We sell garden machines online, direct to households. Customers give up on laying boundary wires and send mowers back, so we need a robotic lawn mower that works without one.

1. Volume is 20,000 a year. Factory cost is at most €450 each, without the charging station.
2. It mows 1,500 m² within a day, in a swath of at least 200 mm. The cutter turns at 2,400 rpm, the speed our noise label is based on.
3. It is a 24 V machine that draws 45 W on average, runs 2 hours on a charge and recharges within 2 hours.
4. The owner sets the cutting height by phone, from 25 mm or lower to 80 mm or higher.
5. It climbs 45% slopes.
6. It measures at most 750 x 570 x 350 mm, to fit our carton, and weighs at most 17 kg. One person carries it in one hand.
7. It lives outdoors at 0 to 40 °C and gets hosed down. Electronics are sealed to IP66.
8. It meets IEC 60335-2-107. The cutter stands within 2 s of a stop, and an obstacle feels at most 260 N.
9. It carries our licensed navigation set: a satellite receiver 90 mm across and 25 mm high, under open sky; a stereo camera 100 mm wide, looking ahead; and a computer of 84 x 70 x 14 mm that sheds 8 W through its base.
10. It docks nose first in our existing station. Two sprung jaws, 138 mm apart and open downward, grip upright blades 1.5 mm thick. Their lower edge is 272 mm above the ground. They supply 3 A.
11. Couriers and gardens break things. Outer panels, wheels, cutting blades and battery must be replaceable singly with hand tools.
12. The maker is a plastics moulder with an assembly line. Its moulds take at most two side slides, and it cannot weld plastics.

The designer's answer:

**What a steep, wet lawn demands**

I size the drive at the limits, 17 kg on 45%. The slope pulls back with 17 × 9.81 × 0.41 = 68 N. I allow a tenth of the weight, 17 N, for the grass. On wheels of 250 mm that is 85 × 0.125 / 2 = 5.3 N m each for two driven wheels.

Driving all four wheels would grip better, but it adds two gearmotors, and the cost aim rules that out. Two rear wheels drive and steer, and two casters carry the nose. Each drive is a bought 24 V brushless motor with a 150:1 planetary gearbox, rated at 6 N m with a 15 N m peak. It can turn the wheel at 38 rpm, or 0.5 m/s, but the controller holds it to 17 rpm.

Each rear wheel carries up to about 70 N, centred 46 mm outside the outer bearing. The bearings are 12 mm apart, so the outer one sees 70 × 58 / 12 = 340 N. A 6201 bears about 3 kN standing still.

**Keeping the casters down uphill**

The casters lift once the centre of mass lies less than slope times height ahead of the axle. I estimate it 103 mm ahead and 148 mm up, against a need of 0.45 × 148 = 67 mm. To keep it low, the battery is a flat pack under the wheel motors, with its top 99 mm above the ground.

At 15 kg each caster then keeps about 7 N on the steepest slope. That matters because the casters also sense lifting: each stem drops 6 mm when unloaded, and its magnet leaves a sensor.

**One sealed room, not a sealed body**

Sealing the outer body would mean sealing round the bumper, the stop button and the handle. Instead a moulded tub and lid form one dry room, and everything outside may get wet. The tub is also the chassis, which saves a metal frame.

Fourteen screws squeeze a silicone ring from 5 to 4 mm. Leads from outside end in eleven sealed sockets in the lid. Lip seals close the wheel shafts and the spindle.

A fan for the computer would need an opening. It sits on a die-cast aluminium sink that closes a hole in the nose floor, with eight fins in the cutter's draught. With 0.07 m² of surface and 7 W/m²K, 8 W warms it by 16 K, to 56 °C on the hottest day.

**A cutter that gives way**

A steel bar of 240 x 40 x 2 mm would carry about 23 J at 2,400 rpm. I use a plastic disc with three swinging blades of 2.5 g, which carry about 0.8 J each and fold back from a stone. Their tips run on a 239 mm circle at 30 m/s. A 60 W motor drives the disc directly, with no belt to adjust.

A free-turning disc underneath keeps the blades off bumps in the ground. A comb reaches 10 mm below the blades at the sides and behind, and the front stays open for grass. A child's hand can follow the grass in, so the front needs teeth too. Their spacing has to be worked out from the standard's probes and tried in tall grass, which they may press down. Raised to 90 mm, the comb leaves 80 mm beneath it, enough for a hand, so the blade tips must be out of the probes' reach from below too. How to do that without keeping the grass from the blades has to be worked out.

**Raising the cutter without tilting it**

A single swinging arm 150 mm long would tilt by 13 degrees at either end of a 70 mm travel, and one side of the disc would hang 56 mm lower. So the motor cup slides on two steel rods, from 20 to 90 mm cutting height.

The rods stand 78 mm behind the spindle, while the guide bushes are only 30 mm apart between centres, so friction nearly doubles the lifting force. With at most 18 N moving and friction of 0.15, the nut needs about 35 N, plus the bellows. The drive gives 100 N.

The Tr8x2 screw has a lead angle of 5.2 degrees against a friction angle of about 8.5, so it holds without a brake. A rubber bellows seals cup to tub, since a sliding seal round the cup would collect grit.

**Touching an obstacle, and stopping**

Sensing obstacles by motor current alone lets the body take the full knock first. A separate bumper wraps the nose and hangs on four sliders with 15 mm of travel. Two springs hold it forward with 9 N, and the sensors respond after 3 mm.

At the 0.5 m/s that the motors allow, the body carries 0.5 × 15 × 0.5² = 1.9 J into a knock. The motors' rotors add to it. Each is 100 g and 22 mm across, and at 5,700 rpm carries 1.1 J, so the knock grows to 1.9 + 2.2 = 4.1 J. Two rubber buffers, 10 N/mm each over the last 11 mm, take 1.2 J, and the springs about 0.25 J, so 1.45 J in all. At full travel the force is 220 + 25 = 245 N.

The controller therefore holds the mower to 0.22 m/s, where the knock is 4.1 × (0.22 / 0.5)² = 0.79 J. The motors also push until the controller shorts their windings, within 5 ms of the bumper sensors' response. By then the bumper has moved 3 + 1.1 = 4.1 mm. Even if the wheels gripped with the mower's whole weight, 147 N, their push would add only 0.60 J. That makes 1.4 J, just within the 1.45 J. But rubber varies by more than a tenth, and stiffens as it is squeezed. Buffers a fifth stiffer pass 260 N, and 7% softer ones let the bumper strike its end, so the limit isn't shown yet. The low speed costs mowing time.

The stop button has a magnet and a sensor at each end. A magnet close by means "run", so a lost magnet or a broken lead stops the mower. Stop, lift and tilt signals short the motor windings in hardware.

**Handle, eyes and charging**

Fingers hook round a hollow bar behind a slot in the rear panel. Lifted level, the panel's two lower tabs press up against the tub with 75 N each. When the mower hangs nose down, the two upper screws hold it. They lie 62 mm below the pull and 91 mm above the tabs, so each sees 75 × (1 + 62 / 91) = 126 N.

The satellite receiver stands on the lid with only the plastic control panel above it. Camera, headlight and the bezel with the charging blades share one bent aluminium bar, 2 mm thick. It hangs on two rows of screws 42 mm apart, so the camera's pitch does not depend on the bezel. The brass blades are 138 mm apart. They overlap the jaws by 3 mm at the tip and by about 6 mm further in.

**Moulds that open simply**

At 20,000 a year the large pieces are injection moulded. PP-GF30 serves for tub, wheels and rear panel, being stiff, cheap and indifferent to water. The motor cup and blade disc are PA6-GF30. The other visible covers are ASA, which stands sunlight, and of these only the silver shell is painted.

The slide limit shapes the pieces. The tub spends its two slides on the motor pads, the bumper on its side scallops, and the rear panel uses one for the hollow handle. Screws, snaps and adhesive replace welding. Flat metal pieces are stamped, and pins are cold headed.

**Building and repairing it**

The tub takes caster bushes, bellows, cutter motor and lift, then gearmotors, main board and computer. The lid closes it, and battery and hatch follow from below. Rear panel, bumper and casters come next. The top is built aside, set on and held by eight screws from below. Its leads are plugged through the wheel arches. Hub, shield and the two discs follow from below, and the wheels go on last. The blade motor's lead hangs in a loop that follows the lift.

Blades come off with a 4 mm hex key through holes in the lower disc. A wheel needs its cap levered off and one M6 screw undone. The battery lies behind eight hatch screws and a strap.

**Check against the brief**

- Volume: 80 sets per working day, met for moulding with one mould for each piece. The line's time per mower is to be worked out. Cost: not costed, so €450 stays open until pieces, moulds and assembly are added up. Two driven wheels, the tub as chassis and bought gearmotors serve it.
- Area: 0.22 m/s × 0.24 m with a fifth lost to overlap gives 152 m²/h, so 9.9 h of mowing plus four charges of 2 h, about 18 h in all. On the largest lawns it must therefore mow into the night. To be tested on a real lawn.
- Swath: met, 239 mm. Cutter speed: met, as the motor's rated 0.2 N m at 2,400 rpm takes 50 of its 60 W.
- Running time: 24 V × 5 Ah = 120 Wh against 90 Wh. Met if the average of 45 W holds, which is to be tested.
- Charging: 5 Ah / 3 A = 1.7 h. The slower end of the charge is to be tested.
- Cutting height: met, 20 to 90 mm. Setting it by phone runs over the computer's own radios, and is to be tested.
- Slope: torque is met. Balance is met by my estimate of the centre of mass, which is to be confirmed by weighing. Grip on wet grass is open: at 15 kg the driven wheels press with 120 N and must pull 60 + 15 = 75 N, a friction coefficient of 0.63. It is to be tested, and if the lugs can't hold that, the tyres must change. Driving the front wheels too would only lower it to 0.56.
- Size: met, about 672 x 510 x 312 mm. Mass: met, 15 kg. One-handed carrying: the handle's strength is to be tested.
- Temperature and IP66: to be tested.
- Safety standard: not met, and no release, until the front has its teeth and the blade tips are out of reach from below. The model doesn't have these two changes yet: its front is still open, and its blade tips can still be reached from below. I estimate 1.3 s for the disc to stand. That, the knock force and access to the blades at the front and from below are to be tested. The 260 N limit has little margin, since the wheel motors still push until they are braked, and the disc has no mechanical brake. Before release, the buffers' shape and the speed must be set from the rubber's measured curve. The tail has no bumper, so a safe speed for backing out of the station has to be worked out too.
- Navigation set: met for room and view. The computer's cooling is to be tested, above all while the cutter stands still. Docking: fits on paper, but 3 mm at the blade's tip is little if the wheels stand in ruts. The blades must stand higher, as far as the jaws' depth allows, which I have to ask the buyer. To be tested.
- Repair: met, though the control panel is changed together with the display potted in it, the top's plugs are reached only with the wheels off, and the hatch must seal again after a battery change.
- Maker's limits: met, with no more than two slides in a mould and no welding.

design.py (build123d, millimetres) builds the pieces and their assembly, and ends with product, the parts list, where each made piece names the folder of its shop programs. Its other words: bodies: what moves as one, the first standing still; joins: how the copies of a body hold; joints: a tree, each at 0 in the pose drawn; stops: copies that meet at the end of a range; couples: gears, screws, belts and cables; rolls: how it runs on the floor; springs: their two ends; cables: drawn only; order: each copy with the way it comes from, and how far; show: about six seconds of the product at work; along: threaded on before the wire is fixed; bends: pressed aside as the other moves; yearly: how many are made in a year; spec: the ratings, loads, sizes and flows of such a product; drives: what moves each axis. Part 1 of 4:

FILE: design.py
"""Robotic lawn mower for 1,500 m2: x forward, y left, z up, origin on the ground under the drive axle."""

import functools
import math

from build123d import *


WALL, THIN, DRAFT = 3, 2.6, 1
SIDES = (1, -1)
# Radii of the mouldings: inside corners between walls, the outside of such a corner, and the roots of ribs and bosses
COVE, ROUND, BOSS_ROOT, ROOT = WALL / 2, 1.5 * WALL, 1, 0.8

# Screws for plastics: diameter, length, pilot, clearance hole, boss
LARGE, SMALL = (3.9, 13, 3.2, 4.4, 8.4), (2.9, 9.5, 2.4, 3.3, 6.2)

# Drive wheels
WHEEL_R, TREAD_R, RIM_R, TYRE_W, WHEEL_Y = 125, 119, 110, 50, 202
LUGS, LUG_L, SPOKES, WEB_Z, SPOKE_Z = 20, 24, 5, 26, 45
CAP_R, CAP_FACE_R, CAP_Z, CAP_FOOT_Z = 46, 34, 53, 32
CAP_NOTCH = (10, 43.5)  # width and top of the notch for a screwdriver
HEX_AF, SHAFT_D, SHAFT_END, GEARBOX_Y, NOSE_Y = 10, 12, 225, 104, 193
MOTOR_SPIGOT = (36, 1, 6)  # the motor's flange screws into the gearbox: thread, pitch, length
WHEEL_BEARINGS, WHEEL_MOTOR = [(165, (12, 28, 8)), (176, (12, 32, 10))], (42, 62, 22, 5)  # 6001 and 6201; motor: diameter, length, rotor, shaft

# Body shell, half of it, from the tail round to the nose. Each row: opening, deck edge, chamfer, knee, lower edge
DECK_HIGH, DECK_LOW, RAMP_TOP, RAMP_FOOT = 287, 184, 102, 242
SHELL = [
    [(-110, 0, DECK_HIGH), (-147, 0, DECK_HIGH), (-152, 0, 283), (-174, 0, 267), (-176, 0, 261)],
    [(-106, 48, DECK_HIGH), (-142, 95, DECK_HIGH), (-147, 96, 283), (-171, 95, 269), (-174, 89, 263)],
    [(-82, 76, DECK_HIGH), (-86, 166, DECK_HIGH), (-93, 167, 280), (-160, 173, 213), (-162, 175, 191)],
    [(-74, 78, DECK_HIGH), (-82, 171, DECK_HIGH), (-88, 174, 280), (-159, 181, 217), (-161, 183, 191)],
    [(-66, 78, DECK_HIGH), (-78, 173, DECK_HIGH), (-83, 178, 281), (-134, 223, 213), (-137, 224, 190)],
    [(-56, 78, DECK_HIGH), (-73, 174, DECK_HIGH), (-78, 182, 282), (-71, 224, 265), (-71, 226, 190)],
    [(RAMP_TOP, 78, DECK_HIGH), (RAMP_TOP, 173, DECK_HIGH), (106, 180, 280), (69, 224, 262), (69, 226, 156)],
    [(RAMP_FOOT, 102, DECK_LOW), (RAMP_FOOT, 165, DECK_LOW), (240, 172, 183), (197, 221, 171), (197, 222, 149)],
    [(275, 64, DECK_LOW), (348, 165, DECK_LOW), (351, 172, 182), (360, 217, 158), (361, 218, 141)],
    [(345, 55, DECK_LOW), (420, 111, DECK_LOW), (426, 114, 181), (466, 123, 152), (467, 124, 136)],
    [(352, 0, DECK_LOW), (430, 0, DECK_LOW), (436, 0, 181), (472, 0, 152), (473, 0, 136)]]
DECK_BRIDGE, SPRUE_X = ([(112, 55), (109, 58), (88, 58), (66, 80)], [(88, 80), (88, 78), (128, 60)]), 120  # its rear and front edge
SHELL_BLENDS = (60, 12, 2, 2, 4, 9, 14, 9, 16, 16, 50), (0, 2.5, 4, 3, 0)
ARCH = [(-130, 140), (-127, 209), (-69, 258), (59, 255), (141, 182), (147, 140)]
STRIP = [(-85, 147), (-85, 161), (-72, 168), (111, 168), (128, 152), (123, 141), (98, 134), (-68, 136)]
STRIP_PROUD, STRIP_SUNK = 1, 1.4
LED_BAR = (10, 151, 150, 10, 2)  # x, y, length, width, height

# Bumper, half of it, from the wheel to the nose. Each row: flange, gutter, land, top edge, shoulder, lower edge
FLANGE_Z, BUMPER_WALL, BUMPER_TRAVEL, BUMPER_FLOAT, V_DEPTH = 126, 3.8, 15, 4, 3
BUMPER = [
    [(158, 163, FLANGE_Z), (156, 211, FLANGE_Z), (151, 214, 149), (150, 226, 150), (145, 242, 140), (142, 244, 44)],
    [(343, 172, FLANGE_Z), (352, 204, FLANGE_Z), (355, 207, 138), (358, 219, 139), (358, 236, 126), (358, 238, 49)],
    [(361, 165, FLANGE_Z), (369, 192, FLANGE_Z), (371, 194, 137), (379, 204, 138), (400, 232, 95), (401, 234, 50)],
    [(411, 107, FLANGE_Z), (452, 117, FLANGE_Z), (456, 119, 133), (468, 125, 134), (469, 162, 96), (470, 163, 53)],
    [(412, 60, FLANGE_Z), (457, 65, FLANGE_Z), (460, 66, 133), (472, 68, 134), (488, 85, 98), (489, 86, 54)],
    [(412, 0, FLANGE_Z), (459, 0, FLANGE_Z), (462, 0, 133), (474, 0, 134), (492, 0, 98), (493, 0, 54)]]
BUMPER_BLENDS = (0, 8, 8, 14, 25, 30), (0, 1, 1, 2, 3, 0)
SCALLOP = [(136, 243.1, 86, 72, 51, 2.2), (366, 237.3, 76, 75, 58, 0.1)]  # x, y, top, deepest, bottom, depth
BUMPER_END = 158, [(213, 124), (215.5, 146.5), (225.5, 147), (240, 137.5), (241.5, 81), (232, 83), (222, 88), (214.5, 88)]
SLIDERS, SLIDER_D, SLIDER_FLANGE, SLIDER_PILOT = [(190, 183), (426, 72)], 12, 28, 1.2
BUMPER_SPRING, BUMPER_WIRE = (418, 28, 28, 10), 0.8  # rear end, y, length, diameter
# The springs give 9 to 25 N, and the sensors let go after 3. From 4 on two rubber buffers add 10 N/mm each:
# springs and buffers take 1.45 J under 250 N, enough for a knock at the 0.22 m/s that the controller allows
BUFFER, BUFFER_AT, BUFFER_GAP, BUFFER_PEG = (36, 14, 12), (262, 184), 4, (29, 5)  # length, width, height; rear end; peg: place, diameter

# Rear panel, from the middle to the wheel. Each row: lower edge, chine, waist, top
REAR = [
    [(-157.5, 0, 73), (-177, 0, 107), (-179, 0, 160), (-176, 0, 272)],
    [(-155.5, 108, 73), (-175, 108, 107), (-177, 108, 160), (-173, 100, 272)],
    [(-147, 176, 70), (-164, 177, 108), (-163, 176, 160), (-160, 174, 272)],
    [(-146, 184, 70), (-163, 185, 108), (-162, 184, 160), (-159, 182, 272)],
    [(-127.5, 221, 65), (-139, 222, 96), (-138, 222, 160), (-136, 222, 272)],
    [(-121.5, 225, 65), (-132, 226, 96), (-131, 226, 160), (-130, 226, 272)]]
REAR_BLENDS = (50, 14, 2, 2, 3, 0), (0, 3, 20, 0)
REAR_TOP, REAR_FOOT = [(88, 259.6), (174, 188.5), (240, 187)], [(240, 74), (197, 72), (187, 77.3)]
RECESS = [(108, 162), (133, 210), (90, 248)], [(88, 174), (108, 211), (80, 236)], -180, -165  # rim, floor, and their x
RECESS_STEP = [(101, 205), (107, 212), (80, 236)], [(97, 209), (102, 214), (78, 234)], -162  # rim, floor, and the floor's x
GRIP, GRIP_X = [(55, 203), (66, 233)], -148
GRIP_BAR = [(-175, 232), (-156, 232), (GRIP_X, 240), (GRIP_X, 258.5), (-175, 258.5)], 62  # side view and half width
GRIP_CORE = [(-171.3, 245), (-160.5, 236.5), (-156.5, 236.5), (-151.3, 242), (-150.3, 300), (-172, 300)]
GRIP_DRAIN = -158.5, 50, 5  # x, y and diameter, in the floor of the hollow bar
LABEL = (8, 23.5, 134, 155)  # fields, pitch, lower and upper edge
TEETH, TOOTH_Z = [(0, -163), (70, -161.7), (140, -157.2)], 67

# Control panel, from the tail forward. Each row: deck, deck edge, band, foot
PANEL_Z, FOOT_Z, PANEL_SIDE_END, GAP = 303, DECK_HIGH + 0.5, 14, 0.5
PANEL = [
    [(-95, 0, PANEL_Z), (-114, 0, PANEL_Z), (-130, 0, 292), (-131, 0, FOOT_Z)],
    [(-92, 45, PANEL_Z), (-111, 58, PANEL_Z), (-126, 77, 292), (-127, 78, FOOT_Z)],
    [(-58, 75, PANEL_Z), (-69, 95, PANEL_Z), (-81, 119, 293), (-82, 120, FOOT_Z)],
    [(130, 75, PANEL_Z), (150, 95, PANEL_Z), (160, 122, 299), (161, 123, FOOT_Z)],
    [(140, 0, PANEL_Z), (160, 0, PANEL_Z), (170, 0, 299), (171, 0, FOOT_Z)]]
PANEL_BLENDS = (30, 12, 12, 0, 0), (0, 3, 1.5, 0)
PANEL_TONGUE = [(PANEL_SIDE_END, 77), (110, 67), (118, 59), (123, 4)]
RIPPLE_X, RIPPLES = -58, [(29, 35, 24), (39, 53, 30), (48, 66, 32)]  # half length, half width, corner
RIPPLE_FADE = 16
DISPLAY = [(39, 37), (49, 48), (98, 48), (106, 40)]
KEYS = [[(6, -10), (24, -10), (24, 10), (6, 10)], [(6, 13), (24, 13), (24, 34), (12, 34), (6, 28)]]
KEY_X, KEY_PITCH = 15, 23
RAIN_X, RAIN_Y, RAIN_Z, RAIN_PIN = -123, 6, 292.5, (3.1, 9, 5, 1.2, 0.8)  # pin: shank, length, head, its height, corner

# Stop button
STOP, STOP_FACE = [(135, 47), (144, 58), (168, 57), (181, 42)], [(140, 35), (148, 45), (165, 45), (174, 36)]
STOP_BLENDS = (0, 2, 2, 2, 2, 0), (0, 1.5, 1.5, 0)  # of its hollow
STOP_X, STOP_TOP, WELL_ENDS = 158, 312, 1.5
STOP_TRAVEL, WELL_Z, STOP_POST_Y, STOP_MAGNET_Y, STOP_SPRING = 5, 292, 22, 40, (11.5, 0.8)
STOP_PAD_Z, STOP_SKIRT_Z, DRAINS = WELL_Z + 3, WELL_Z + STOP_TRAVEL + 1.5, (16, 50, 6)  # drains: from the middle, length, width

# Upper housing and top cover, from the rear forward. Each row runs from the middle down the side
HOUSING = [
    [(PANEL_SIDE_END + GAP, y, z) for y, z in ((0, PANEL_Z), (93, PANEL_Z), (108, 299.5), (120, 296), (122, 280))],
    [(112, y, z) for y, z in ((0, PANEL_Z), (86, PANEL_Z), (107, 299), (119, 291), (122, 262))],
    [(192, y, z) for y, z in ((0, PANEL_Z), (72, PANEL_Z), (104, 293), (123, 255), (126, 205))],
    [(266, y, z) for y, z in ((0, 288), (74, 288), (101, 281), (137, 211), (139, 176))],
    [(380, y, z) for y, z in ((0, 265), (74, 265), (100, 260), (136, 205), (139, 176))]]
HOUSING_BLENDS = (0, 10, 3, 8, 0), (0, 3, 7, 3, 0)
COVER = [
    [(-22, y, z) for y, z in ((0, 309.5), (98, 307.5), (121, 304.5), (165, 196))],
    [(125, y, z) for y, z in ((0, 315), (91, 311), (120, 305), (165, 196))],
    [(262, y, z) for y, z in ((0, 306), (81, 302), (108, 294), (147, 196))],
    [(385, y, z) for y, z in ((0, 280.5), (71, 278), (104, 271), (145, 196))]]
COVER_BLENDS = (0, 70, 60, 0), (40, 10, 11, 0)
COVER_EDGE = [(-30, 300), (122, 296), (266, 213), (400, 205)]
BAY_FLOOR = [(-40, 135), (22, 135), (17, 119), (-9, 99), (-14, 78), (172, 62), (187, 45)]
BAY_TOP = [(-40, 135), (34, 135), (29, 119), (-1, 101), (-4, 88), (182, 72), (222, 45)]
BAY_TOP_Z = 313
LIP_FLOOR = [*BAY_FLOOR[:-1], (BAY_FLOOR[-1][0] + 5, BAY_FLOOR[-1][1])]  # the lip's foot is longer under the bay's shallow front
GROOVE, GROOVE_SECTION = [(-10, 100), (125, 92), (262, 81), (384, 70)], (1.8, 0.9, 25)  # width, depth, and the lean of its flanks
SEAM_X, SEAM_TILT = 343, 15
COVER_SCREWS, COVER_ARM = [(268, 50), (335, 50)], (30, 104, DECK_HIGH)

# Camera bezel, from the chin round to the brow. Each row: face, edge of the face, brow, rear
FACE_X = 402
BEZEL = [
    [(FACE_X, 0, 214), (FACE_X, 0, 203), (392, 0, 174), (335, 0, 170)],
    [(FACE_X, 72, 214), (FACE_X, 84, 203), (374, 136, 174), (335, 142, 170)],
    [(FACE_X, 76, 224), (FACE_X, 88, 218), (373, 136, 207), (335, 141, 209)],
    [(FACE_X, 74, 248), (FACE_X, 86, 259), (412, 100, 265), (335, 108, 282)],
    [(FACE_X, 0, 250), (FACE_X, 0, 261), (412, 0, 270), (335, 0, 294)]]
BEZEL_BLENDS, BEZEL_SEAM = ((0, 4, 3, 9, 50), (0, 2, 3, 0)), (90, 210)  # the seam's inner end and height
CAMERA_Z, CAMERA_WINDOW, LAMP_Z, LAMP_WINDOW = 220, (104, 20), 245, (84, 10)
BAR_X, BAR_T, BAR_Z, BAR_Y, BAR_FOOT_Z = 383, 2, 254, 64, 209
# The bar carries the whole head, and hangs on two rows of screws. The front row stands on ears, beside the housing's stiff shoulders
BAR_SCREWS, BAR_EDGE, BAR_EAR = [(354, 74), (312, 56)], 8, (4, 18)  # metal round a screw; the run of an ear's front and rear flank
BAR_SLOT = (15, 220, 237)  # width and ends of the slot that the plugs of camera and headlight pass through
BAR_BOSSES, CAMERA_SCREW_Y, LAMP_SCREW_Y = [(58, 220), (48, 243)], 22, 28
CONTACT_Y, CONTACT_T, CONTACT_X = 69, 1.5, 374
CONTACT_HOLES, TERMINAL_Z, TAB_TOP = (10, (232, 252)), 242, 258  # y from the blade, and z
CONTACT = [(CONTACT_X, 226), (380, 226), (390, 244), (394, 266), (412, 267), (410, 275), (CONTACT_X, 281.5)]

# Tub and lid
TUB = [(-135, 150), (235, 150), (325, 72), (385, 72)]
SHELF, SHELF_NOTCH = [(-166, 141), (-142, 173), (-100, 174), (-74, 198), (335, 198), (450, 95)], (204, 178, 5)
SHELF_Z, RIM_Z, FLOOR_LOW, FLOOR_HIGH, STEP_X, TUB_CORNER = 158, 162, 72, 125, 36, 20
SEAL_W, SEAL_H, LIP_H, LIP_COVE = 3, 5, 12, 1.2  # the seal is of 30 Shore A, and squeezed to 4
LID_SCREWS = [(-148, 55), (-100, 163), (45, 163), (140, 163), (232, 163), (300, 111), (398, 45)]
DOME, LID_TOP = (-112, 228, 80), 270
# Sealed sockets in the lid, one for each lead from outside. A hand reaches them through the wheel arches
PORT_X, PORT_Y, PORT_PITCH, PORT_D, PORT_SPAN, PLUG_TOP = 66, 105, 27, 12, (-12, 8), 25
PORT_ROWS = ("dock", "left stop", "left bumper", "left lift", "headlight"), ("display", "right stop", "right bumper", "right lift", "camera")
PORTS = {"RTK": (-95, PORT_Y), **{name: (PORT_X + k * PORT_PITCH, side * PORT_Y) for side, row in zip(SIDES, PORT_ROWS) for k, name in enumerate(row)}}
LID_RIBS = (-60, 0, *(PORT_X + k * PORT_PITCH for k in (-0.5, 1.5, 3.5)))
CABLE_FORK = (125, 90, 157, 5.2)  # x, y, top, gap at the root
VENT, SPEAKER = (195, 0, 12), (256, 0, 36)
SHELL_MOUNTS = [(-52, 186, 262), (72, 186, 262), (310, 186, SHELF_Z), (420, 98, SHELF_Z)]
PANEL_MOUNTS, HOUSING_MOUNTS = [(-55, 87), (-2, 87)], [(36, 87, DECK_HIGH), (76, 87, DECK_HIGH), (312, 82, 260)]
REAR_LUG, REAR_TAB = (-158, 128, 186), (-130, 162, 95)
MOTOR_PAD_Y, MOTOR_BOLTS, MOTOR_HOLE = 162, 23, 44
BAY, BATTERY = (-75, 17, 118), (-29, 88, 200, 75, 99)  # battery: x, length, width, underside, top
STRAP, STRAP_Y, STRAP_T, BAY_HOLE = (20, 224), 106, 1.5, (-52, 107, 16)
BATTERY_PLUG, SOCKET_Z = (13, 6, 18), (76, 80, 88)  # the socket's underside, floor and mouth
HATCH, SEAL_T, SEAL_SHEET = (-91, 33, 134), 2, 3  # the seals are of closed-cell EPDM sponge
HATCH_SCREWS, TUB_SPRUE = [(-84, 45), (26, 45), (-66, 127), (8, 127)], (26, 0)
HATCH_SEAL_HOLES = [*((x, side * y) for x, y in HATCH_SCREWS for side in SIDES), TUB_SPRUE]  # the seal clears the stub of the tub's sprue too
SINK, SINK_OPENING, SINK_T, SINK_Z = (262, 381, 56), (276, 368, 39), 4, FLOOR_HIGH - SEAL_T
SINK_SCREWS, FINS, FIN_PITCH, FIN_T = [(274, 48), (322, 48), (370, 48)], 8, 10, 4.4
FIN = [(262, 126), (272, 118), (285, 114), (300, 104), (305, 78), (376, 78), (378, 126)]
SINK_HOLE = (2.5, 7, 3, 5.5)  # drill, its depth, tap, its depth

# Boards and electronic units
BOARD_T = 1.6
MAIN_BOARD, MAIN_AT, MAIN_HOLES = (96, 190), (-76, 0, 112), [(x, y) for x in (-32, 32) for y in (-70, 0, 70)]
DISPLAY_BOARD, DISPLAY_AT, DISPLAY_HOLES, RESIN_T = (108, 106), (53, 0, 289), [(x, y) for x in (-44, 44) for y in (-47, 47)], 3.5
# A sensor is a Hall board, potted in a case with its switches toward the face. Heights are from that face
HALL_BOARD, HALL_PITCH, HALL_Z, HALL_LEAD = (19, 16), 4, 2.4, (5.5, 3.2)  # the lead's pads: y; its diameter
SENSOR_H, SENSOR_WALL, SENSOR_FLOOR, SENSOR_EARS, SENSOR_HOLE, SENSOR_LEAD_Z = 7.5, 1.5, 1, (2.5, 4.5), 16, 5.7
# Sockets, from the middle of their board: upright ones, and those whose mouth lies in an edge
MAIN_UPRIGHT = {"left wheel": (40, 45), "right wheel": (40, -45), "blade": (40, -18), "battery": (8, 64), "RTK": (-19, 34), "computer": (-20, -62)}
SOCKET_PEG = (5.3, -4.8, 1.8)  # the battery socket's peg: from its middle, and the hole
MAIN_EDGE = {"home": (48, 24), "lift": (48, 10), **{name: (x, side * 95) for side, row in zip(SIDES, PORT_ROWS) for x, name in zip((2, -11, -22, -33), row)}}
DISPLAY_LEADS = {"main": (-16, -30, 4), "rain": (-16, -6, 3.4), "left lights": (2, 47, 2.5), "right lights": (2, -47, 2.5)}  # soldered: x, y, diameter
COMPUTER, COMPUTER_X, COMPUTER_HOLE, COMPUTER_EAR = (84, 70, 14), 322, (36, 29), 2
COMPUTER_SCREWS, LCD_X = [(a * COMPUTER_HOLE[0], b * COMPUTER_HOLE[1]) for a in SIDES for b in SIDES], 72.5
ANTENNA_EARS, ANTENNA_SEAT = (53, 4), LID_TOP + 11

# Casters
CASTER_X, CASTER_Y, TRAIL, CASTER_R, CASTER_W, CASTER_DROP = 365, 118, 30, 52.5, 34, 6
CASTER_RIM_R, STEM_D, AXLE_D, FORK_TOP, FORK_GAP, TOWER_Z = 46, 9.9, 8, 119, 19.5, 123
CASTER_BEARING_Z, CASTER_RACE = 10, 9  # each 608's inner side, and the length of its extended inner ring
STEM_SPAN, STEM_CLIP_Z, AXLE_CLIP_Z = (104, 169.5), SHELF_Z + 1 + CASTER_DROP, -24.2
BUSH = (10, 12, 10, 18, 1)  # ISO 3547 flanged bush: bore, outside, length, flange, its thickness

# Cutter and its lift
CUT_HEIGHT, CUT_LOW, CUT_HIGH = 55, 20, 90
DISC_X, PIVOT_R, BLADE, BLADE_HOLE = 170, 93.5, (35, 18, 0.6), (9, 6.5)
CUP_Z, CUP_R, ARM_Z, SLEEVE = CUT_HEIGHT + 33, 41.5, 199, (175, 213)
COLLAR_R, COLLAR_Z, COLLAR_SCREW_R, SHIELD_SCREW_R, BLADE_MOTOR_R = 62.5, 150, 73, 32.5, 18
ROD_X, ROD_Y, ROD_FLOAT, LEAD_X, LEAD_PITCH, NUT_SCREW_Y = 92, 48, 0.7, 84, 2, 12
BRIDGE_Z, TOWER_FOOT_Z, TOWER_FEET, GEAR_Z, GEAR_W = 256, 141, [(50, 76), (96, 76)], 260, 4
TOWER_PEG = (73, 76, 4)
MODULE, PINION_TEETH, GEAR_TEETH, LIFT_MOTOR_HOLE = 1, 18, 48, 8.5
LIFT_MOTOR_X = LEAD_X - MODULE * (PINION_TEETH + GEAR_TEETH) / 2
HOME_AT, BUMPER_HALL_AT, LIFT_HALL_Z, STOP_HALL_Z = (76, 25, 151), (232, 186, 138), 172.5, WELL_Z - WALL - 0.3 - SENSOR_H  # the sensors' faces
# The Hall switches close by 20 mT and open by 11. Each magnet lies before its sensor's face, turns its south pole to it, and gives, near and far:
# stop button 38 and 6 mT, caster 48 and 9, bumper 41 and none, home 48 and none. Near means "run", so a lost magnet or a broken lead stops the mower
BUMPER_MAGNET, HOME_MAGNET_Z, STOP_MAGNET_Z = (BUMPER_HALL_AT[0] - 2.5, BUMPER_HALL_AT[1], BUMPER_HALL_AT[2] - 2.5), ARM_Z - 10, STOP_HALL_Z - 1.5
CASTER_BORES, GUIDE_BORES = [(CASTER_X, s * CASTER_Y, TOWER_Z, SHELF_Z) for s in SIDES], [(ROD_X - DISC_X, s * ROD_Y, *SLEEVE) for s in SIDES]
LEAD_SEAT, LEAD_JOURNAL, DISC_SEAT, END_PLAY = 16.1, 5.006, 21.92, 0.3  # a 625 slips into its seat and is pressed on its k5 journal; a 608 is pressed in
GUARD_R, GUARD_Z, CAP_SEAT_Z, CAP_T, CAP_SCREW_R, KEY_HOLE = 103, -7, -3.5, 2.5, 15.8, 11.5
RUB_RING, COMB = (55, 57.6, 8.3), (50, 10, 13, 10)  # ring: inside, outside, top; teeth: first angle, pitch, width, depth under the blades
BLADE_INSERT = (5.6, 8, 7.9, 0.8)  # its hole, length, flange, and the flange's thickness
ORING_GROOVE, COLLAR_SCREWS = (45.3, 50.7, 1.5), 6  # inside, outside and depth for an O-ring 46 x 2
BELLOWS_T, FLANGE_T = 2, 1.6  # its flanges, free and clamped
HUB_SCREW_R, BLADE_SHOULDER, BLADE_BEVEL, BLADE_MOTOR = 16, (6, 1.4), 20, (52, 64, 28, 8)
ROD_SPAN, LEAD_SPAN, NUT_Z = (FLOOR_HIGH + WALL, 255), (136, 250), 207
ROD_SEAT_Z, ROD_STOP_Z = SLEEVE[0] - BUSH[4] + CUT_LOW - CUT_HEIGHT, SLEEVE[1] + BUSH[4] + CUT_HIGH - CUT_HEIGHT


def tan(degrees):
    return math.tan(math.radians(degrees))


def polar(r, degrees, x=0, y=0):
    return x + r * math.cos(math.radians(degrees)), y + r * math.sin(math.radians(degrees))


def both(points):
    """Each place on the left and on the right."""
    return [(x, side * y, *rest) for x, y, *rest in points for side in SIDES]


def whole(half):
    """An outline from its left half."""
    return [*half, *((x, -y) for x, y in reversed(half) if y)]


def oblong(x0, x1, half_width):
    return whole([(x0, half_width), (x1, half_width)])


def outline(points, radius=0, grow=0, z=0):
    """A polygon at height z with round corners, grown all round by grow."""
    p = [Vector(x, y, z) for x, y in points]
    hand = math.copysign(1, sum(a.cross(b).Z for a, b in zip(p, p[1:] + p[:1])))
    corners = []
    for a, b, c in zip(p[-1:] + p[:-1], p, p[1:] + p[:1]):
        u, v = (b - a).normalized(), (c - b).normalized()
        turn = math.atan2(u.cross(v).Z, u.dot(v))
        b += (u + v).cross(Vector(0, 0, hand)) * (grow / (1 + u.dot(v)))
        r = max(radius + grow * math.copysign(1, turn * hand), 0.3) if radius else 0
        cut = r * abs(math.tan(turn / 2))
        corners.append((b - u * cut, b + (v - u).normalized() * (r / math.cos(turn / 2) - r), b + v * cut))
    arcs = [[Edge.make_three_point_arc(*c)] if radius else [] for c in corners]
    return Wire([e for arc, c, d in zip(arcs, corners, corners[1:] + corners[:1]) for e in (*arc, Edge.make_line(c[2], d[0]))])


def prism(points, z0, z1, radius=0, grow=0, draft=0):
    """An outline drawn from z0 to z1; it narrows toward z1 by the draft, or widens if that is negative."""
    if not draft:
        return Solid.extrude(Face(outline(points, radius, grow, z0)), (0, 0, z1 - z0))
    return Solid.make_loft([outline(points, radius, grow, z0), outline(points, radius, grow - abs(z1 - z0) * tan(draft), z1)], ruled=True)


def across(profile, half_width=300, radius=0, grow=0):
    """A side view (x, z) drawn through the whole width."""
    return Plane.XZ * prism(profile, -half_width, half_width, radius, grow)


def pin(x, y, z0, z1, d, draft=0):
    """A round feature of diameter d at z0, which narrows toward z1 by the draft."""
    plane, length = Plane((x, y, z0), x_dir=(1, 0, 0), z_dir=(0, 0, z1 - z0)), abs(z1 - z0)
    return Solid.make_cone(d / 2, d / 2 - length * tan(draft), length, plane) if draft else Solid.make_cylinder(d / 2, length, plane)


def taper(x, y, z0, z1, d, draft):
    """A slender drafted pin, turned from its flank."""
    mouth, end = (d / 2, 0, z0), (d / 2 - abs(z1 - z0) * tan(draft), 0, z1)
    section = Wire([Edge.make_bezier(mouth, end), *Wire.make_polygon([end, (0, 0, z1), (0, 0, z0), mouth], close=False).edges()])
    return Pos(x, y) * Solid.revolve(Face(section), 360, Axis.Z)


def boss(x, y, tip, root, screw=LARGE, form=pin):
    return form(x, y, tip, root, screw[4], -0.7)


def pilot(x, y, tip, floor, screw=LARGE):
    return taper(x, y, tip, floor, screw[2], 0.6)


def rib(a, b, root, tip, thickness=2):
    """A drafted rib from a to b, of that thickness at its root."""
    run, up, high = Vector(*b) - Vector(*a), Vector(0, 0, tip - root).normalized(), abs(tip - root)
    side, lean = run.normalized().cross(up), high * tan(0.6)
    return Solid.make_wedge(run.length, high, thickness, lean, lean, run.length - lean, thickness - lean, Plane(Vector(*a, root) - side * (thickness / 2), x_dir=run, z_dir=side))


def edges_at(shape, *heights):
    """The level edges at these heights."""
    return [edge for edge in shape.edges() for z in heights if all(abs((edge @ t).Z - z) < 1e-3 for t in (0, 0.4, 1))]


def corners(shape, edges, inside=True):
    """Those of a solid's edges that are sharp inside corners, or sharp outside ones."""
    normals = {edge: [] for edge in edges if edge.length > 1e-3}
    for face in shape.faces():
        for edge in face.edges():
            if edge in normals:
                normals[edge].append((face.normal_at(edge @ 0.5), edge))
    turn = lambda first, second: first[0].cross(second[0]).dot(first[1] % 0.5) if first[0].dot(second[0]) < 0.9 else 0
    return [edge for edge, met in normals.items() if len(met) == 2 and turn(*met) * (1 if inside else -1) < -1e-3]


def eased(solid, radius, *heights):
    """The solid with its edges at these heights rounded."""
    return solid.fillet(radius, edges_at(solid, *heights))


def softened(solid, radius, *sharp):
    """The solid with all its outside corners rounded, but for those at these heights."""
    kept = edges_at(solid, *sharp)
    return solid.fillet(radius, corners(solid, [edge for edge in solid.edges() if edge not in kept], inside=False))


def add_rounded(builder, features, radius, where=lambda middle: True):
    """Adds features to a moulding, and rounds the inside corners that this makes."""
    add(features)
    fillet([edge for edge in corners(builder.part, builder.edges(Select.NEW)) if where(edge @ 0.5)], radius)


def blended(points, cuts, closed):
    """Control points of a polyline whose corners are blended over cuts, and the span of each straight and each blend."""
    net, spans, n = [], [], len(points)
    for k, (p, cut) in enumerate(zip(points, cuts)):
        if k:
            spans.append([len(net) - 1, len(net)])
        if cut and (closed or 0 < k < n - 1):
            a, b = (p + (q - p) * min(cut / (q - p).length, 0.46) for q in (points[k - 1], points[(k + 1) % n]))
            spans.append([len(net), len(net) + 1, len(net) + 2])
            net += [a, p, b]
        else:
            net.append(p)
    return net, spans + [[len(net) - 1, 0]] * closed


def patch(net):
    """One face of a skin; a level or upright one is a true plane."""
    rims = [net[0], [row[-1] for row in net], net[-1][::-1], [row[0] for row in net][::-1]]
    if any(max(v) - min(v) < 1e-7 for v in zip(*(tuple(p) for row in net for p in row))):
        return Face(Wire([Edge.make_bezier(*r) if len(r) > 2 else Edge.make_line(*r) for r in rims]))
    return Face.make_bezier_surface(net)


class Skin:
    """A faceted surface through rows of corners, with blended creases. The rows give the left half:
    a "ring" runs from the middle plane back to it, a "bow" ends there, an "arch" starts there, and in a "saddle" each row starts there."""

    def __init__(self, rows, blends, kind, outward):
        rows, (along, over) = [[Vector(*p) for p in row] for row in rows], map(list, blends)
        flip = lambda row: [Vector(p.X, -p.Y, p.Z) for p in row]
        if kind == "saddle":
            rows, over = [flip(row[:0:-1]) + row for row in rows], over[:0:-1] + over
        elif kind == "arch":
            rows, along = [flip(r) for r in rows[:0:-1]] + rows, along[:0:-1] + along
        else:
            back = slice(-2, 0 if kind == "ring" else None, -1)
            rows, along = rows + [flip(r) for r in rows[back]], along + along[back]
        self.rows, self.along, self.over, self.closed, self.outward = rows, along, over, kind == "ring", Vector(outward)

    def sunk(self, depth):
        """The corners, moved into the material so that each facet lies depth under its own."""
        rows, n = self.rows, len(self.rows)
        facets = {(i, j): (rows[(i + 1) % n][j + 1] - rows[i][j]).cross(rows[(i + 1) % n][j] - rows[i][j + 1]) for i in range(n - 1 + self.closed) for j in range(len(rows[0]) - 1)}
        hand = math.copysign(1, sum(f.dot(self.outward) for f in facets.values()))

        def moved(i, j):
            near = [facets[k].normalized() * hand for k in (((i - a) % n, j - b) for a in (0, 1) for b in (0, 1)) if k in facets]
            shift = sum(near, Vector()).normalized()
            for _ in range(12):
                shift += sum((f * (1 - f.dot(shift)) for f in near), Vector()) / len(near)
            if any(f.dot(self.outward) > 1 - 1e-9 for f in near):
                shift += self.outward * (1 - shift.dot(self.outward))
            return rows[i][j] - shift * depth

        return [[moved(i, j) for j in range(len(rows[0]))] for i in range(n)]

    def net(self, depth, drop=0):
        lines = [blended([p - self.outward * drop for p in line], self.along, self.closed) for line in zip(*self.sunk(depth))]
        rows = [blended(row, self.over, False) for row in zip(*(line for line, _ in lines))]
        return [row for row, _ in rows], lines[0][1], rows[0][1]

    def wall(self, outer, inner, drop=0, capped=False):
        """The solid between two depths under the skin; capped, it is closed by a flat face inside its first ring."""
        (a, along, over), (b, _, _) = self.net(outer), self.net(inner, drop)
        faces = [patch([[net[i][j] for j in v] for i in u]) for net in (a, b) for u in along for v in over]
        faces += [patch([[net[i][j] for i in u] for net in (a, b)]) for u in along for j in ((-1,) if capped else (0, -1))]
        if capped:
            faces += [Face(Wire([Edge.make_bezier(*(net[i][0] for i in u)) if len(u) > 2 else Edge.make_line(*(net[i][0] for i in u)) for u in along])) for net in (a, b)]
        if not self.closed:
            faces += [patch([[net[i][j] for j in v] for net in (a, b)]) for v in over for i in (0, -1)]
        return Solid(Shell(faces)).fix()


def up_to(skin, x, y, tip, screw=LARGE):
    """A boss from its tip up into the middle of the wall above it, and its pilot hole."""
    hits = sorted(skin.find_intersection_points(Axis((x, y, tip), (0, 0, 1))), key=lambda hit: hit[0].Z)
    (under, _), (over, normal) = hits[-2:]
    middle = Plane((under + over) / 2, z_dir=normal * math.copysign(1, normal.Z))
    return boss(x, y, tip, over.Z + 12, screw).split(middle, Keep.BOTTOM), pilot(x, y, tip, under.Z - 0.2, screw)


def deck_profile(lift, floor=100):
    """All that lies under the body shell's deck, raised by lift."""
    return across([(-200, DECK_HIGH), (RAMP_TOP, DECK_HIGH), (RAMP_FOOT, DECK_LOW), (520, DECK_LOW), (520, floor), (-200, floor)], radius=42 if floor < 100 else 36, grow=lift)


def before_seam(shift):
    """All that lies ahead of the leaning seam between the top cover and the camera bezel."""
    return across([(SEAM_X + shift + (z - DECK_LOW) * tan(SEAM_TILT), z) for z in (150, 330)] + [(500, 330), (500, 150)])


# Pieces that are pulled along x are drawn in the end view (y, z), with x as their height.
END_VIEW = Plane.YZ


def end_view(half):
    return [*half, *((-y, z) for y, z in reversed(half))]


@functools.cache
def make_body_shell():
    skin = Skin(SHELL, SHELL_BLENDS, "ring", (0, 0, 1)).wall(0, WALL)
    bosses = [up_to(skin, x, y, z) for x, y, z in both(SHELL_MOUNTS)]
    (tower_x, tower_y, tower_z), (rear, front) = HOUSING_MOUNTS[-1], DECK_BRIDGE
    with BuildPart() as shell:
        add(skin)
        add(across(ARCH, radius=10), mode=Mode.SUBTRACT)
        for side in SIDES:
            strip = [(x, side * y) for x, y in STRIP]
            add(prism(strip, 255, 295, 4, GAP) - deck_profile(-STRIP_SUNK), mode=Mode.SUBTRACT)
            add(prism(oblong(LED_BAR[0] - LED_BAR[2] / 2 - 4, LED_BAR[0] + LED_BAR[2] / 2 + 4, 9), 280, 295, 3).translate((0, side * LED_BAR[1], 0)), mode=Mode.SUBTRACT)
        # Bridge across the opening, and fixings to the tub, the upper housing and the top cover
        add(Solid.make_loft([outline(whole(rear + [(x - back, y) for x, y in front]), z=z) for z, back in ((DECK_HIGH, 0), (DECK_HIGH - WALL, 0.5))], ruled=True))
        add([b for b, _ in bosses] + [pin(tower_x, side * tower_y, tower_z, DECK_LOW - 1, 15, -1.5) for side in SIDES])
        add([hole for _, hole in bosses] + [pin(tower_x, side * tower_y, tower_z - WALL, DECK_LOW - 5, 10, -1.5) for side in SIDES], mode=Mode.SUBTRACT)
        add([pin(x, y, z - WALL - 1, z + 1, LARGE[3]) for x, y, z in both([*HOUSING_MOUNTS, COVER_ARM, *((*p, DECK_HIGH) for p in PANEL_MOUNTS)])], mode=Mode.SUBTRACT)
        with BuildSketch(Plane.XY.offset(DECK_HIGH)):
            with Locations((RAIN_X + 1, 0)):
                SlotOverall(22, 9, rotation=90)
        extrude(amount=-WALL - 1, mode=Mode.SUBTRACT)
    return shell.part


@functools.cache
def make_left_light_strip():
    with BuildPart() as strip:
        add(prism(STRIP, 255, 295, 4))
        add(deck_profile(STRIP_PROUD), mode=Mode.INTERSECT)
        add(deck_profile(-STRIP_SUNK), mode=Mode.SUBTRACT)
    return strip.part


def make_right_light_strip():
    with BuildPart() as strip:
        add(make_left_light_strip())
        mirror(about=Plane.XZ, mode=Mode.REPLACE)
    return strip.part


@functools.cache
def plain_bumper():
    """The bumper as its two mould halves form it, without the scallops in its sides."""
    rear, spring_y, length, d = BUMPER_SPRING
    (magnet_x, magnet_y, magnet_z), (end_x, end_wall), (buffer_x, buffer_y) = BUMPER_MAGNET, BUMPER_END, BUFFER_AT
    back, half = buffer_x + BUFFER[0] + 1.5, BUFFER[1] / 2 + 3
    with BuildPart() as bumper:
        add(Skin(BUMPER, BUMPER_BLENDS, "bow", (0, 0, 1)).wall(0, BUMPER_WALL))
        for side in SIDES:
            add(END_VIEW * prism([(side * y, z) for y, z in end_wall], end_x - 8, end_x + 8) & rib((end_x, side * 205), (end_x, side * 250), 150, 75, 3.3))
        # Spring troughs, pegs and backs of the buffers, magnet posts, holes for a screwdriver, and slots with a V at each end, which centres the bumper and turns a push from the side into one backward
        for side in SIDES:
            y = side * spring_y
            add([rib((rear + BUMPER_TRAVEL + 5, y + s * (d / 2 + 1.5)), (rear + length + 2, y + s * (d / 2 + 1.5)), FLANGE_Z - 1, FLANGE_Z + d, 2.4) for s in SIDES])
            add(rib((rear + length + 1.4, y - d / 2 - 3.5), (rear + length + 1.4, y + d / 2 + 3.5), FLANGE_Z - 1, FLANGE_Z + d + 0.2, 3))
            y = side * buffer_y
            add([rib((back, y - half), (back, y + half), FLANGE_Z - 1, FLANGE_Z + BUFFER[2], 3), pin(buffer_x + BUFFER_PEG[0], y, FLANGE_Z - 1, FLANGE_Z + BUFFER[2] - 1, BUFFER_PEG[1], 0.6)])
            add([rib((back - 10, y + s * (half - 1.3)), (back, y + s * (half - 1.3)), FLANGE_Z - 1, FLANGE_Z + BUFFER[2] - 0.5, 2.2) for s in SIDES])
            add(pin(magnet_x, side * magnet_y, magnet_z, FLANGE_Z - 1, 9.4, -DRAFT))
            add([pin(magnet_x, side * magnet_y, magnet_z, magnet_z - 3, 6.1), pin(magnet_x, side * magnet_y, magnet_z, FLANGE_Z, 4.8, DRAFT)], mode=Mode.SUBTRACT)
        sway = whole([(0.15, 0), (0.15 + V_DEPTH, BUMPER_FLOAT), (BUMPER_TRAVEL - 0.15 - V_DEPTH, BUMPER_FLOAT), (BUMPER_TRAVEL - 0.15, 0)])
        add([prism([(x + u, y + v) for u, v in sway], FLANGE_Z, FLANGE_Z - BUMPER_WALL - 1, 0.05, SLIDER_D / 2 + 0.18) for x, y in both(SLIDERS)], mode=Mode.SUBTRACT)
        with BuildSketch(Plane.XY.offset(FLANGE_Z)):
            with Locations([(x, y) for x, y, z in both(SHELL_MOUNTS) if z == SHELF_Z]):
                Circle(5.5)
        extrude(amount=-BUMPER_WALL - 1, mode=Mode.SUBTRACT)
    return bumper.part


def scallops(reach=5):
    """What is taken out of the bumper's two sides, as far as reach outside them."""
    section = lambda side, x, y, top, deep, low, depth: [(x, side * v, z) for v, z in ((y + 0.3, top), (y - depth, deep), (y + 1, low), (y + reach, low), (y + reach, top))]
    return [Solid.make_loft([Wire.make_polygon(section(side, *end)) for end in SCALLOP], ruled=True) for side in SIDES]


@functools.cache
def make_bumper():
    with BuildPart() as bumper:
        add(plain_bumper())
        add(scallops(), mode=Mode.SUBTRACT)
    return bumper.part


@functools.cache
def plain_rear_panel():
    """The rear panel as its two mould halves form it, with the handle's bar still solid."""
    form = Skin(REAR, REAR_BLENDS, "arch", (-1, 0, 0))
    skin, behind = form.wall(0, WALL), form.wall(WALL / 2, WALL / 2, drop=60)
    rim, floor, rim_x, floor_x = RECESS
    (step_rim, step_floor, step_x), (bar, bar_y), (tab_x, tab_y, tab_z) = RECESS_STEP, GRIP_BAR, REAR_TAB
    loft = lambda corner, *sections: Solid.make_loft([outline(end_view(half), corner, grow, x) for half, grow, x in sections], ruled=True)
    funnel = lambda *words: END_VIEW * loft(*words)
    fields, pitch, low, high = LABEL
    recess = lambda grow: loft(6, (rim, grow, rim_x + grow), (floor, grow, floor_x + grow * 3 / 2))
    tooth = lambda y, x, half, low, top: Wire.make_polygon([(x, y - half, low), (x, y + half, low), (x - 3, y + half + 1.5, top), (x - 3, y - half - 1.5, top)])
    below = END_VIEW * prism(end_view([(240, 50), *REAR_FOOT]), -170, -115, draft=1.5)
    teeth = [(side * y, x) for y, x in TEETH for side in SIDES[:1 + bool(y)]]
    with BuildPart() as panel:
        add(skin)
        add(END_VIEW * prism([*REAR_TOP, (240, 290), (-240, 290), *((-y, z) for y, z in REAR_TOP[::-1])], -200, -100), mode=Mode.SUBTRACT)
        add(below, mode=Mode.SUBTRACT)
        # Sunk field with its step, and the carrying slot
        add_rounded(panel, END_VIEW * recess(2) & behind, COVE)
        add_rounded(panel, funnel(4, (GRIP, 7, floor_x + 1), (GRIP, WALL, floor_x + 9)), BOSS_ROOT, lambda at: at.Z < GRIP[1][1] - WALL)
        add(funnel(2, (step_rim, 3, floor_x + 1), (step_floor, 3, step_x + WALL)))
        add(END_VIEW * prism(end_view(GRIP), floor_x + 1, GRIP_X - 8, 4, WALL, 2))
        # The slot is open, and the fingers hook round a bar behind its top
        add(END_VIEW * prism(end_view([(bar_y, bar[0][1] - 3), (bar_y, bar[-1][1])]), bar[0][0], GRIP_X, 2, draft=DRAFT) & across(bar[:3] + [(GRIP_X, 270), (bar[0][0], 270)], radius=8) & behind)
        add([END_VIEW * eased(recess(0), COVE, floor_x), funnel(2, (step_rim, 0, floor_x - 0.2), (step_floor, 0, step_x)), funnel(4, (GRIP, 2.6, floor_x - 0.5), (GRIP, -0.4, floor_x + 6))], mode=Mode.SUBTRACT)
        add(END_VIEW * prism(end_view(GRIP), floor_x - 1, GRIP_X - 7, 4, 0, 2), mode=Mode.SUBTRACT)
        # Frames for the safety signs
        signs = Compound([END_VIEW * prism([(y + a * (pitch / 2 - 1), z) for a, z in ((-1, low), (1, low), (1, high), (-1, high))], -185, -170, 2) for y in (pitch * (k - (fields - 1) / 2) for k in range(fields))])
        add(signs & form.wall(-2, 0.6), mode=Mode.SUBTRACT)
        # Hollow teeth along the lower edge; their fronts carry on the panel's inner face
        for y, x in teeth:
            outside = across([(x - 10, 75), (x + 6.5, 75), (x - 7, 98), (x - 10, 98)])
            inner, normal = max(skin.find_intersection_points(Axis((x, y, REAR_FOOT[-1][1]), (1, 0, 0))), key=lambda hit: hit[0].X)
            add(Solid.make_loft([tooth(y, x, 3.5, TOOTH_Z + 1, 96), tooth(y, x + 12, 5, TOOTH_Z, 97)], ruled=True).split(Plane(inner, z_dir=normal).offset(0.1), Keep.BOTTOM) & (below + outside))
            add(Solid.make_loft([tooth(y, x + 2.6, 1.3, TOOTH_Z + 3.2, 85), tooth(y, x + 15, 2.4, TOOTH_Z + 2.2, 86)], ruled=True), mode=Mode.SUBTRACT)
        # Bosses for the tub's lugs, and slotted tabs that lie under its towers
        lying = skin.rotate(Axis.Y, 90)
        bosses = [[s.rotate(Axis.Y, -90) for s in up_to(lying, z, y, -x)] for x, y, z in both([REAR_LUG])]
        add_rounded(panel, [b for b, _ in bosses], ROOT)
        add([hole for _, hole in bosses], mode=Mode.SUBTRACT)
        for y in (tab_y, -tab_y):
            plate = lambda v, half, low, top: END_VIEW * prism([(v - half, low), (v + half, low), (v + half, top), (v - half, top)], tab_x - 36, tab_x + 7, grow=32 * tan(0.55), draft=0.55) & behind
            add_rounded(panel, plate(y, 10, tab_z - WALL, tab_z), BOSS_ROOT)
            add_rounded(panel, [plate(y + s * 7.5, 1, tab_z - 20, tab_z - 1) & across([(tab_x - 36, tab_z), (tab_x + 8, tab_z), (tab_x - 36, tab_z - 19)]) for s in SIDES], ROOT)
            add(prism([(x, y + v) for x, v in whole([(tab_x - LARGE[3] / 2, LARGE[3] / 2), (tab_x + 8, LARGE[3] / 2 + 0.3)])], tab_z - 5, tab_z + 2), mode=Mode.SUBTRACT)
    return panel.part


def grip_core():
    """What a slide takes out of the handle's bar from above: its hollow, and a drain at each end."""
    floor, top = GRIP_CORE[1][1], GRIP_CORE[-1][1]
    hollow = softened(across(GRIP_CORE) & prism(oblong(-180, -140, GRIP_BAR[1] - WALL - 0.5), floor - 1, top, draft=-DRAFT), COVE, top)
    return hollow + [pin(x, y, GRIP_BAR[0][1][1], floor + WALL, d, -DRAFT) for x, y, d in both([GRIP_DRAIN])]


@functools.cache
def make_rear_panel():
    with BuildPart() as panel:
        add(plain_rear_panel())
        add(grip_core(), mode=Mode.SUBTRACT)
    return panel.part


def panel_plan(grow, low=280):
    return prism(whole([(-150, 140), (PANEL_SIDE_END, 140), *PANEL_TONGUE]), low, 320, grow=grow)


def display_room():
    return oblong(DISPLAY_AT[0] - DISPLAY_BOARD[0] / 2, DISPLAY_AT[0] + DISPLAY_BOARD[0] / 2, DISPLAY_BOARD[1] / 2)


def key_outlines():
    return [KEYS[0], KEYS[1], [(x, -y) for x, y in KEYS[1]]]


@functools.cache
def make_control_panel():
    form = Skin(PANEL, PANEL_BLENDS, "ring", (0, 0, 1))
    under, notch = PANEL_Z - THIN, oblong(-140, -117, 18)
    bosses = [(DISPLAY_AT[0] + x, y) for x, y in DISPLAY_HOLES]
    with BuildPart() as panel:
        add(form.wall(0, THIN, capped=True))
        add(panel_plan(0, FOOT_Z - 0.3), mode=Mode.INTERSECT)
        # Ripples, which fade toward the middle plane, and the knob over the satellite antenna
        fade = END_VIEW * prism(end_view([(2, PANEL_Z + 0.2), (RIPPLE_FADE, PANEL_Z + 1.5)]), -120, 0)
        for length, width, corner in RIPPLES:
            ring = oblong(RIPPLE_X - length, RIPPLE_X + length, width)
            add(prism(ring, PANEL_Z, PANEL_Z + 1.3, corner, draft=55) - prism(ring, PANEL_Z, PANEL_Z + 1.3, corner, -6, draft=-55) - fade)
        with BuildSketch(Plane.XZ):
            Polygon((RIPPLE_X, PANEL_Z), (RIPPLE_X + 18, PANEL_Z), (RIPPLE_X + 14.5, PANEL_Z + 3.5), (RIPPLE_X + 12.5, PANEL_Z + 3.5), (RIPPLE_X + 11.5, PANEL_Z + 2.7), (RIPPLE_X, PANEL_Z + 2.7), align=None)
        revolve(axis=Axis((RIPPLE_X, 0, 0), (0, 0, 1)))
        add(pin(RIPPLE_X, 0, under, PANEL_Z, 30, 45), mode=Mode.SUBTRACT)
        # The cover's rails run out as low ridges
        for side in SIDES:
            add(Solid.make_loft([Wire.make_polygon([(x, side * y, PANEL_Z - 0.5), (x, side * (y + 5), PANEL_Z + h), (x, side * 91, PANEL_Z + h), (x, side * 95, PANEL_Z - 0.9)]) for x, y, h in ((-68, 84, 0.3), (-15, 78, 1.8))], ruled=True))
        # Notch for the rain pins
        add_rounded(panel, prism(oblong(-128.5, -114.6, 20), RAIN_Z - 3.4, 301, draft=-8) & form.wall(THIN / 2, THIN / 2, drop=14), BOSS_ROOT, lambda at: at.Z > RAIN_Z - 2.5)
        add(prism(notch, RAIN_Z - 1, 310, 2, draft=-12), mode=Mode.SUBTRACT)
        with BuildSketch(Plane.XY.offset(RAIN_Z - 1)):
            with Locations((RAIN_X, 0)):
                SlotOverall(23, 9.5, rotation=90)
        extrude(amount=1, taper=10)
        add([pin(RAIN_X, side * RAIN_Y, 285, 295, 3) for side in SIDES], mode=Mode.SUBTRACT)
        # Seat of the display window, and the keys' openings
        add([prism(whole(DISPLAY), PANEL_Z - 1, PANEL_Z + 1, 2, GAP), prism(whole(DISPLAY), under - 1, PANEL_Z, 2, -5)], mode=Mode.SUBTRACT)
        add([prism(key, under - 1, PANEL_Z + 1, 2, 0.4) for key in key_outlines()], mode=Mode.SUBTRACT)
        # A wall round the display board, which is potted in it, and bosses for the board and the body shell
        add_rounded(panel, prism(display_room(), under + 1, DISPLAY_AT[2] - RESIN_T - 0.5, 2, 2.2, 0.6) - prism(display_room(), under + 1, DISPLAY_AT[2] - RESIN_T - 0.5, 2, 0.1, -0.6), LIP_COVE)
        add_rounded(panel, [boss(x, y, DISPLAY_AT[2] + BOARD_T, under + 1, SMALL) for x, y in bosses] + [boss(x, y, DECK_HIGH, under + 1) for x, y in both(PANEL_MOUNTS)], ROOT)
        add([pilot(x, y, DISPLAY_AT[2], under, SMALL) for x, y in bosses] + [pilot(x, y, DECK_HIGH, under) for x, y in both(PANEL_MOUNTS)], mode=Mode.SUBTRACT)
    return panel.part


def roof_z(x):
    """Height of the upper housing's sloping roof."""
    (x0, _, z0), (x1, _, z1) = HOUSING[-2][0], HOUSING[-1][0]
    return z0 + (z1 - z0) * (x - x0) / (x1 - x0)


COVER_PAD = 1.3, -3.7  # top and underside of the pads for the cover's screws, from the roof

@functools.cache
def make_upper_housing():
    skin = Skin(HOUSING, HOUSING_BLENDS, "saddle", (0, 0, 1)).wall(0, THIN)
    bosses = [up_to(skin, x, y, z) for x, y, z in both(HOUSING_MOUNTS + [(x, y, BAR_Z) for x, y in BAR_SCREWS])]
    sensors, ears = [hole for side in SIDES for hole in sensor_holes(STOP_X, side * STOP_MAGNET_Y)], STOP_HALL_Z + SENSOR_EARS[1]
    well = whole([(x, y + WELL_ENDS) for x, y in STOP])
    with BuildPart() as housing:
        add(skin)
        add([deck_profile(GAP + 0.2), before_seam(-GAP), panel_plan(GAP)], mode=Mode.SUBTRACT)
        # Well of the stop button, with raised pads to stop on and open drains
        add_rounded(housing, eased(prism(well, PANEL_Z - 1, WELL_Z - WALL, 4, 1 + THIN, DRAFT), COVE + THIN, WELL_Z - WALL), COVE)
        add(eased(prism(well, PANEL_Z + 1, WELL_Z, 4, 1, DRAFT), COVE, WELL_Z), mode=Mode.SUBTRACT)
        add([pin(STOP_X, side * STOP_MAGNET_Y, STOP_PAD_Z, WELL_Z - 1, 3, -10) for side in SIDES])
        add([boss(x, y, end, WELL_Z - WALL / 2, SMALL) for x, y in sensors for end in (ears, ears + 9.7)])
        add([pilot(x, y, ears, ears + 8.2, SMALL) for x, y in sensors], mode=Mode.SUBTRACT)
        with BuildSketch(Plane.XY.offset(WELL_Z)):
            with Locations([(STOP_X, side * STOP_POST_Y) for side in SIDES]):
                Circle(4.1)
            with Locations([(STOP_X + side * DRAINS[0], 0) for side in SIDES]):
                SlotOverall(*DRAINS[1:], rotation=90)
        extrude(amount=-WALL, mode=Mode.SUBTRACT)
        # Pads, bosses, and holes for the bosses of the cover's arms
        add([pin(x, y, z + 5, PANEL_Z + 2, LARGE[4] + 2, -DRAFT) for x, y, z in both([COVER_ARM])], mode=Mode.SUBTRACT)
        for x, y in both(COVER_SCREWS):
            add([pin(x, y, roof_z(x) + end, roof_z(x) - THIN / 2, 10, -2) for end in COVER_PAD])
            add(pin(x, y, roof_z(x) - 6, roof_z(x) + 3, LARGE[3], -DRAFT), mode=Mode.SUBTRACT)
        add_rounded(housing, [b for b, _ in bosses], ROOT)
        add([hole for _, hole in bosses], mode=Mode.SUBTRACT)
    return housing.part


@functools.cache
def make_top_cover():
    form = Skin(COVER, COVER_BLENDS, "saddle", (0, 0, 1))
    skin = form.wall(0, THIN)
    lip_z = PANEL_Z + 0.3
    sections = [(BAY_FLOOR, 295, -0.3), (BAY_FLOOR, lip_z + 1, 0), (BAY_TOP, BAY_TOP_Z, 0), (BAY_TOP, 320, 0.3)]
    bay = Solid.make_loft([outline(whole(points), 3, grow, z) for points, z, grow in sections], ruled=True)
    # The lip's underside runs out into the wall in two flat steps
    lip = Solid.make_loft([outline(whole(points), 3, grow, z) for points, z, grow in ((LIP_FLOOR, 295, 2.6), (LIP_FLOOR, lip_z, 3), (LIP_FLOOR, lip_z + 1.5, 5), (BAY_TOP, BAY_TOP_Z - 1.5, 11))], ruled=True)
    seat = END_VIEW * prism(end_view([(140, 280), (140, 296.5), (120, 297.5), (95, lip_z)]), -60, 240)
    (width, depth, flank), course = GROOVE_SECTION, [Vector(*a) + (Vector(*b) - Vector(*a)) * t for a, b in zip(GROOVE, GROOVE[1:]) for t in (0, 1 / 3, 2 / 3)] + [Vector(*GROOVE[-1])]
    course = [max((hit for hit, _ in skin.find_intersection_points(Axis(at, (0, 0, 1)))), key=lambda hit: hit.Z) for at in course]
    section = lambda at, side: Wire.make_polygon([(at.X, side * (at.Y + s * (width / 2 + up * tan(flank))), at.Z + up) for s, up in ((-1, -1.5), (1, -1.5), (1, 1.5), (-1, 1.5))])
    grooves = [Solid.make_loft([section(at, side) for at in course]) for side in SIDES]
    bosses = [up_to(skin, x, y, roof_z(x) + COVER_PAD[0]) for x, y in both(COVER_SCREWS)] + [up_to(skin, *at) for at in both([COVER_ARM])]
    with BuildPart() as cover:
        add(skin)
        add((lip & form.wall(THIN / 2, THIN / 2, drop=9)) - seat)
        add([bay, before_seam(-GAP), across([*COVER_EDGE, (400, 150), (-30, 150)], radius=12)], mode=Mode.SUBTRACT)
        add(Compound(grooves) & form.wall(-2, depth), mode=Mode.SUBTRACT)
        add([b for b, _ in bosses])
        add([hole for _, hole in bosses], mode=Mode.SUBTRACT)
    return cover.part


def window(size, z, grow, x0, x1):
    return END_VIEW * prism(end_view([(size[0] / 2, z - size[1] / 2), (size[0] / 2, z + size[1] / 2)]), x0, x1, 4, grow)


def bezel_bosses():
    return [(side * y, z, BAR_X + BAR_T) for y, z in BAR_BOSSES for side in SIDES] + [(side * (CONTACT_Y + CONTACT_HOLES[0]), z, CONTACT_X - CONTACT_T) for z in CONTACT_HOLES[1] for side in SIDES]


@functools.cache
def plain_camera_bezel():
    """The bezel without the slots for the charging contacts."""
    form, (seam_y, seam_z) = Skin(BEZEL, BEZEL_BLENDS, "ring", (1, 0, 0)), BEZEL_SEAM
    seams = [prism([(330, side * seam_y), (410, side * seam_y), (410, side * 150), (330, side * 150)], seam_z, seam_z + 0.8) for side in SIDES]
    with BuildPart() as bezel:
        add(form.wall(0, THIN, capped=True))
        add(Compound(seams) & form.wall(-2, 0.5), mode=Mode.SUBTRACT)
        add(before_seam(0), mode=Mode.INTERSECT)
        add(across([(300, 150), (430, 150), (430, DECK_LOW + 2.2), (340, DECK_LOW + GAP), (300, DECK_LOW)]), mode=Mode.SUBTRACT)
        # Seats of the windows, and bosses for the camera bar and the contacts
        add([window(CAMERA_WINDOW, CAMERA_Z, 3.2, FACE_X - 1, FACE_X + 1), window(CAMERA_WINDOW, CAMERA_Z, 0, FACE_X - 4, FACE_X), window(LAMP_WINDOW, LAMP_Z, 0, FACE_X - 4, FACE_X + 1)], mode=Mode.SUBTRACT)
        add([END_VIEW * boss(y, z, x, FACE_X - 1.6, SMALL) for y, z, x in bezel_bosses()])
        add([END_VIEW * pilot(y, z, x, FACE_X - THIN - 1, SMALL) for y, z, x in bezel_bosses()], mode=Mode.SUBTRACT)
    return bezel.part


def contact_slots():
    return [END_VIEW * prism([(side * CONTACT_Y + a * (CONTACT_T / 2 + 0.1), z) for a, z in ((-1, 265.7), (1, 265.7), (1, 295), (-1, 295))], 366, 420, draft=-0.6) for side in SIDES]


@functools.cache
def make_camera_bezel():
    with BuildPart() as bezel:
        add(plain_camera_bezel())
        add(contact_slots(), mode=Mode.SUBTRACT)
    return bezel.part


def make_camera_window():
    with BuildPart() as pane:
        add(window(CAMERA_WINDOW, CAMERA_Z, 3.2 - GAP, FACE_X - 1, FACE_X + 1))
    return pane.part


def make_headlight_lens():
    with BuildPart() as lens:
        add([window(LAMP_WINDOW, LAMP_Z, 2, FACE_X, FACE_X + 2), window(LAMP_WINDOW, LAMP_Z, -0.2, FACE_X - 1.5, FACE_X)])
    return lens.part


def make_headlight_trim():
    with BuildPart() as trim:
        add(window(LAMP_WINDOW, LAMP_Z, 6, FACE_X, FACE_X + 3))
        add(window(LAMP_WINDOW, LAMP_Z, 2 + GAP, FACE_X, FACE_X + 3), mode=Mode.SUBTRACT)
    return trim.part


@functools.cache
def make_left_charging_contact():
    """A blade in the xz plane. Its tab is bent outward, and takes two fixing screws and, between them, the lead's own screw and nut."""
    t, (hole_y, heights), low = CONTACT_T, CONTACT_HOLES, CONTACT[0][1]
    with BuildPart() as contact:
        with BuildSketch(Plane.XZ) as blade:
            Polygon(*CONTACT, align=None)
            fillet(blade.vertices().filter_by(lambda v: v.X > CONTACT_X + 1), 1.5)
        extrude(amount=t / 2, both=True)
        with BuildSketch(Plane.XY.offset(low)):
            with Locations((CONTACT_X, 1.5 * t)):
                Circle(2 * t)
                Circle(t, mode=Mode.SUBTRACT)
                Rectangle(2 * t, 2 * t, align=(Align.MAX, Align.MAX), mode=Mode.INTERSECT)
            with Locations((CONTACT_X - 2 * t, 1.5 * t)):
                Rectangle(t, hole_y + 5 - 1.5 * t, align=(Align.MIN, Align.MIN))
        extrude(amount=TAB_TOP - low)
        add([END_VIEW * pin(hole_y, z, CONTACT_X - 5, CONTACT_X, SMALL[3]) for z in (*heights, TERMINAL_Z)], mode=Mode.SUBTRACT)
    return contact.part


def make_right_charging_contact():
    with BuildPart() as contact:
        add(make_left_charging_contact())
        mirror(about=Plane.XZ, mode=Mode.REPLACE)
    return contact.part
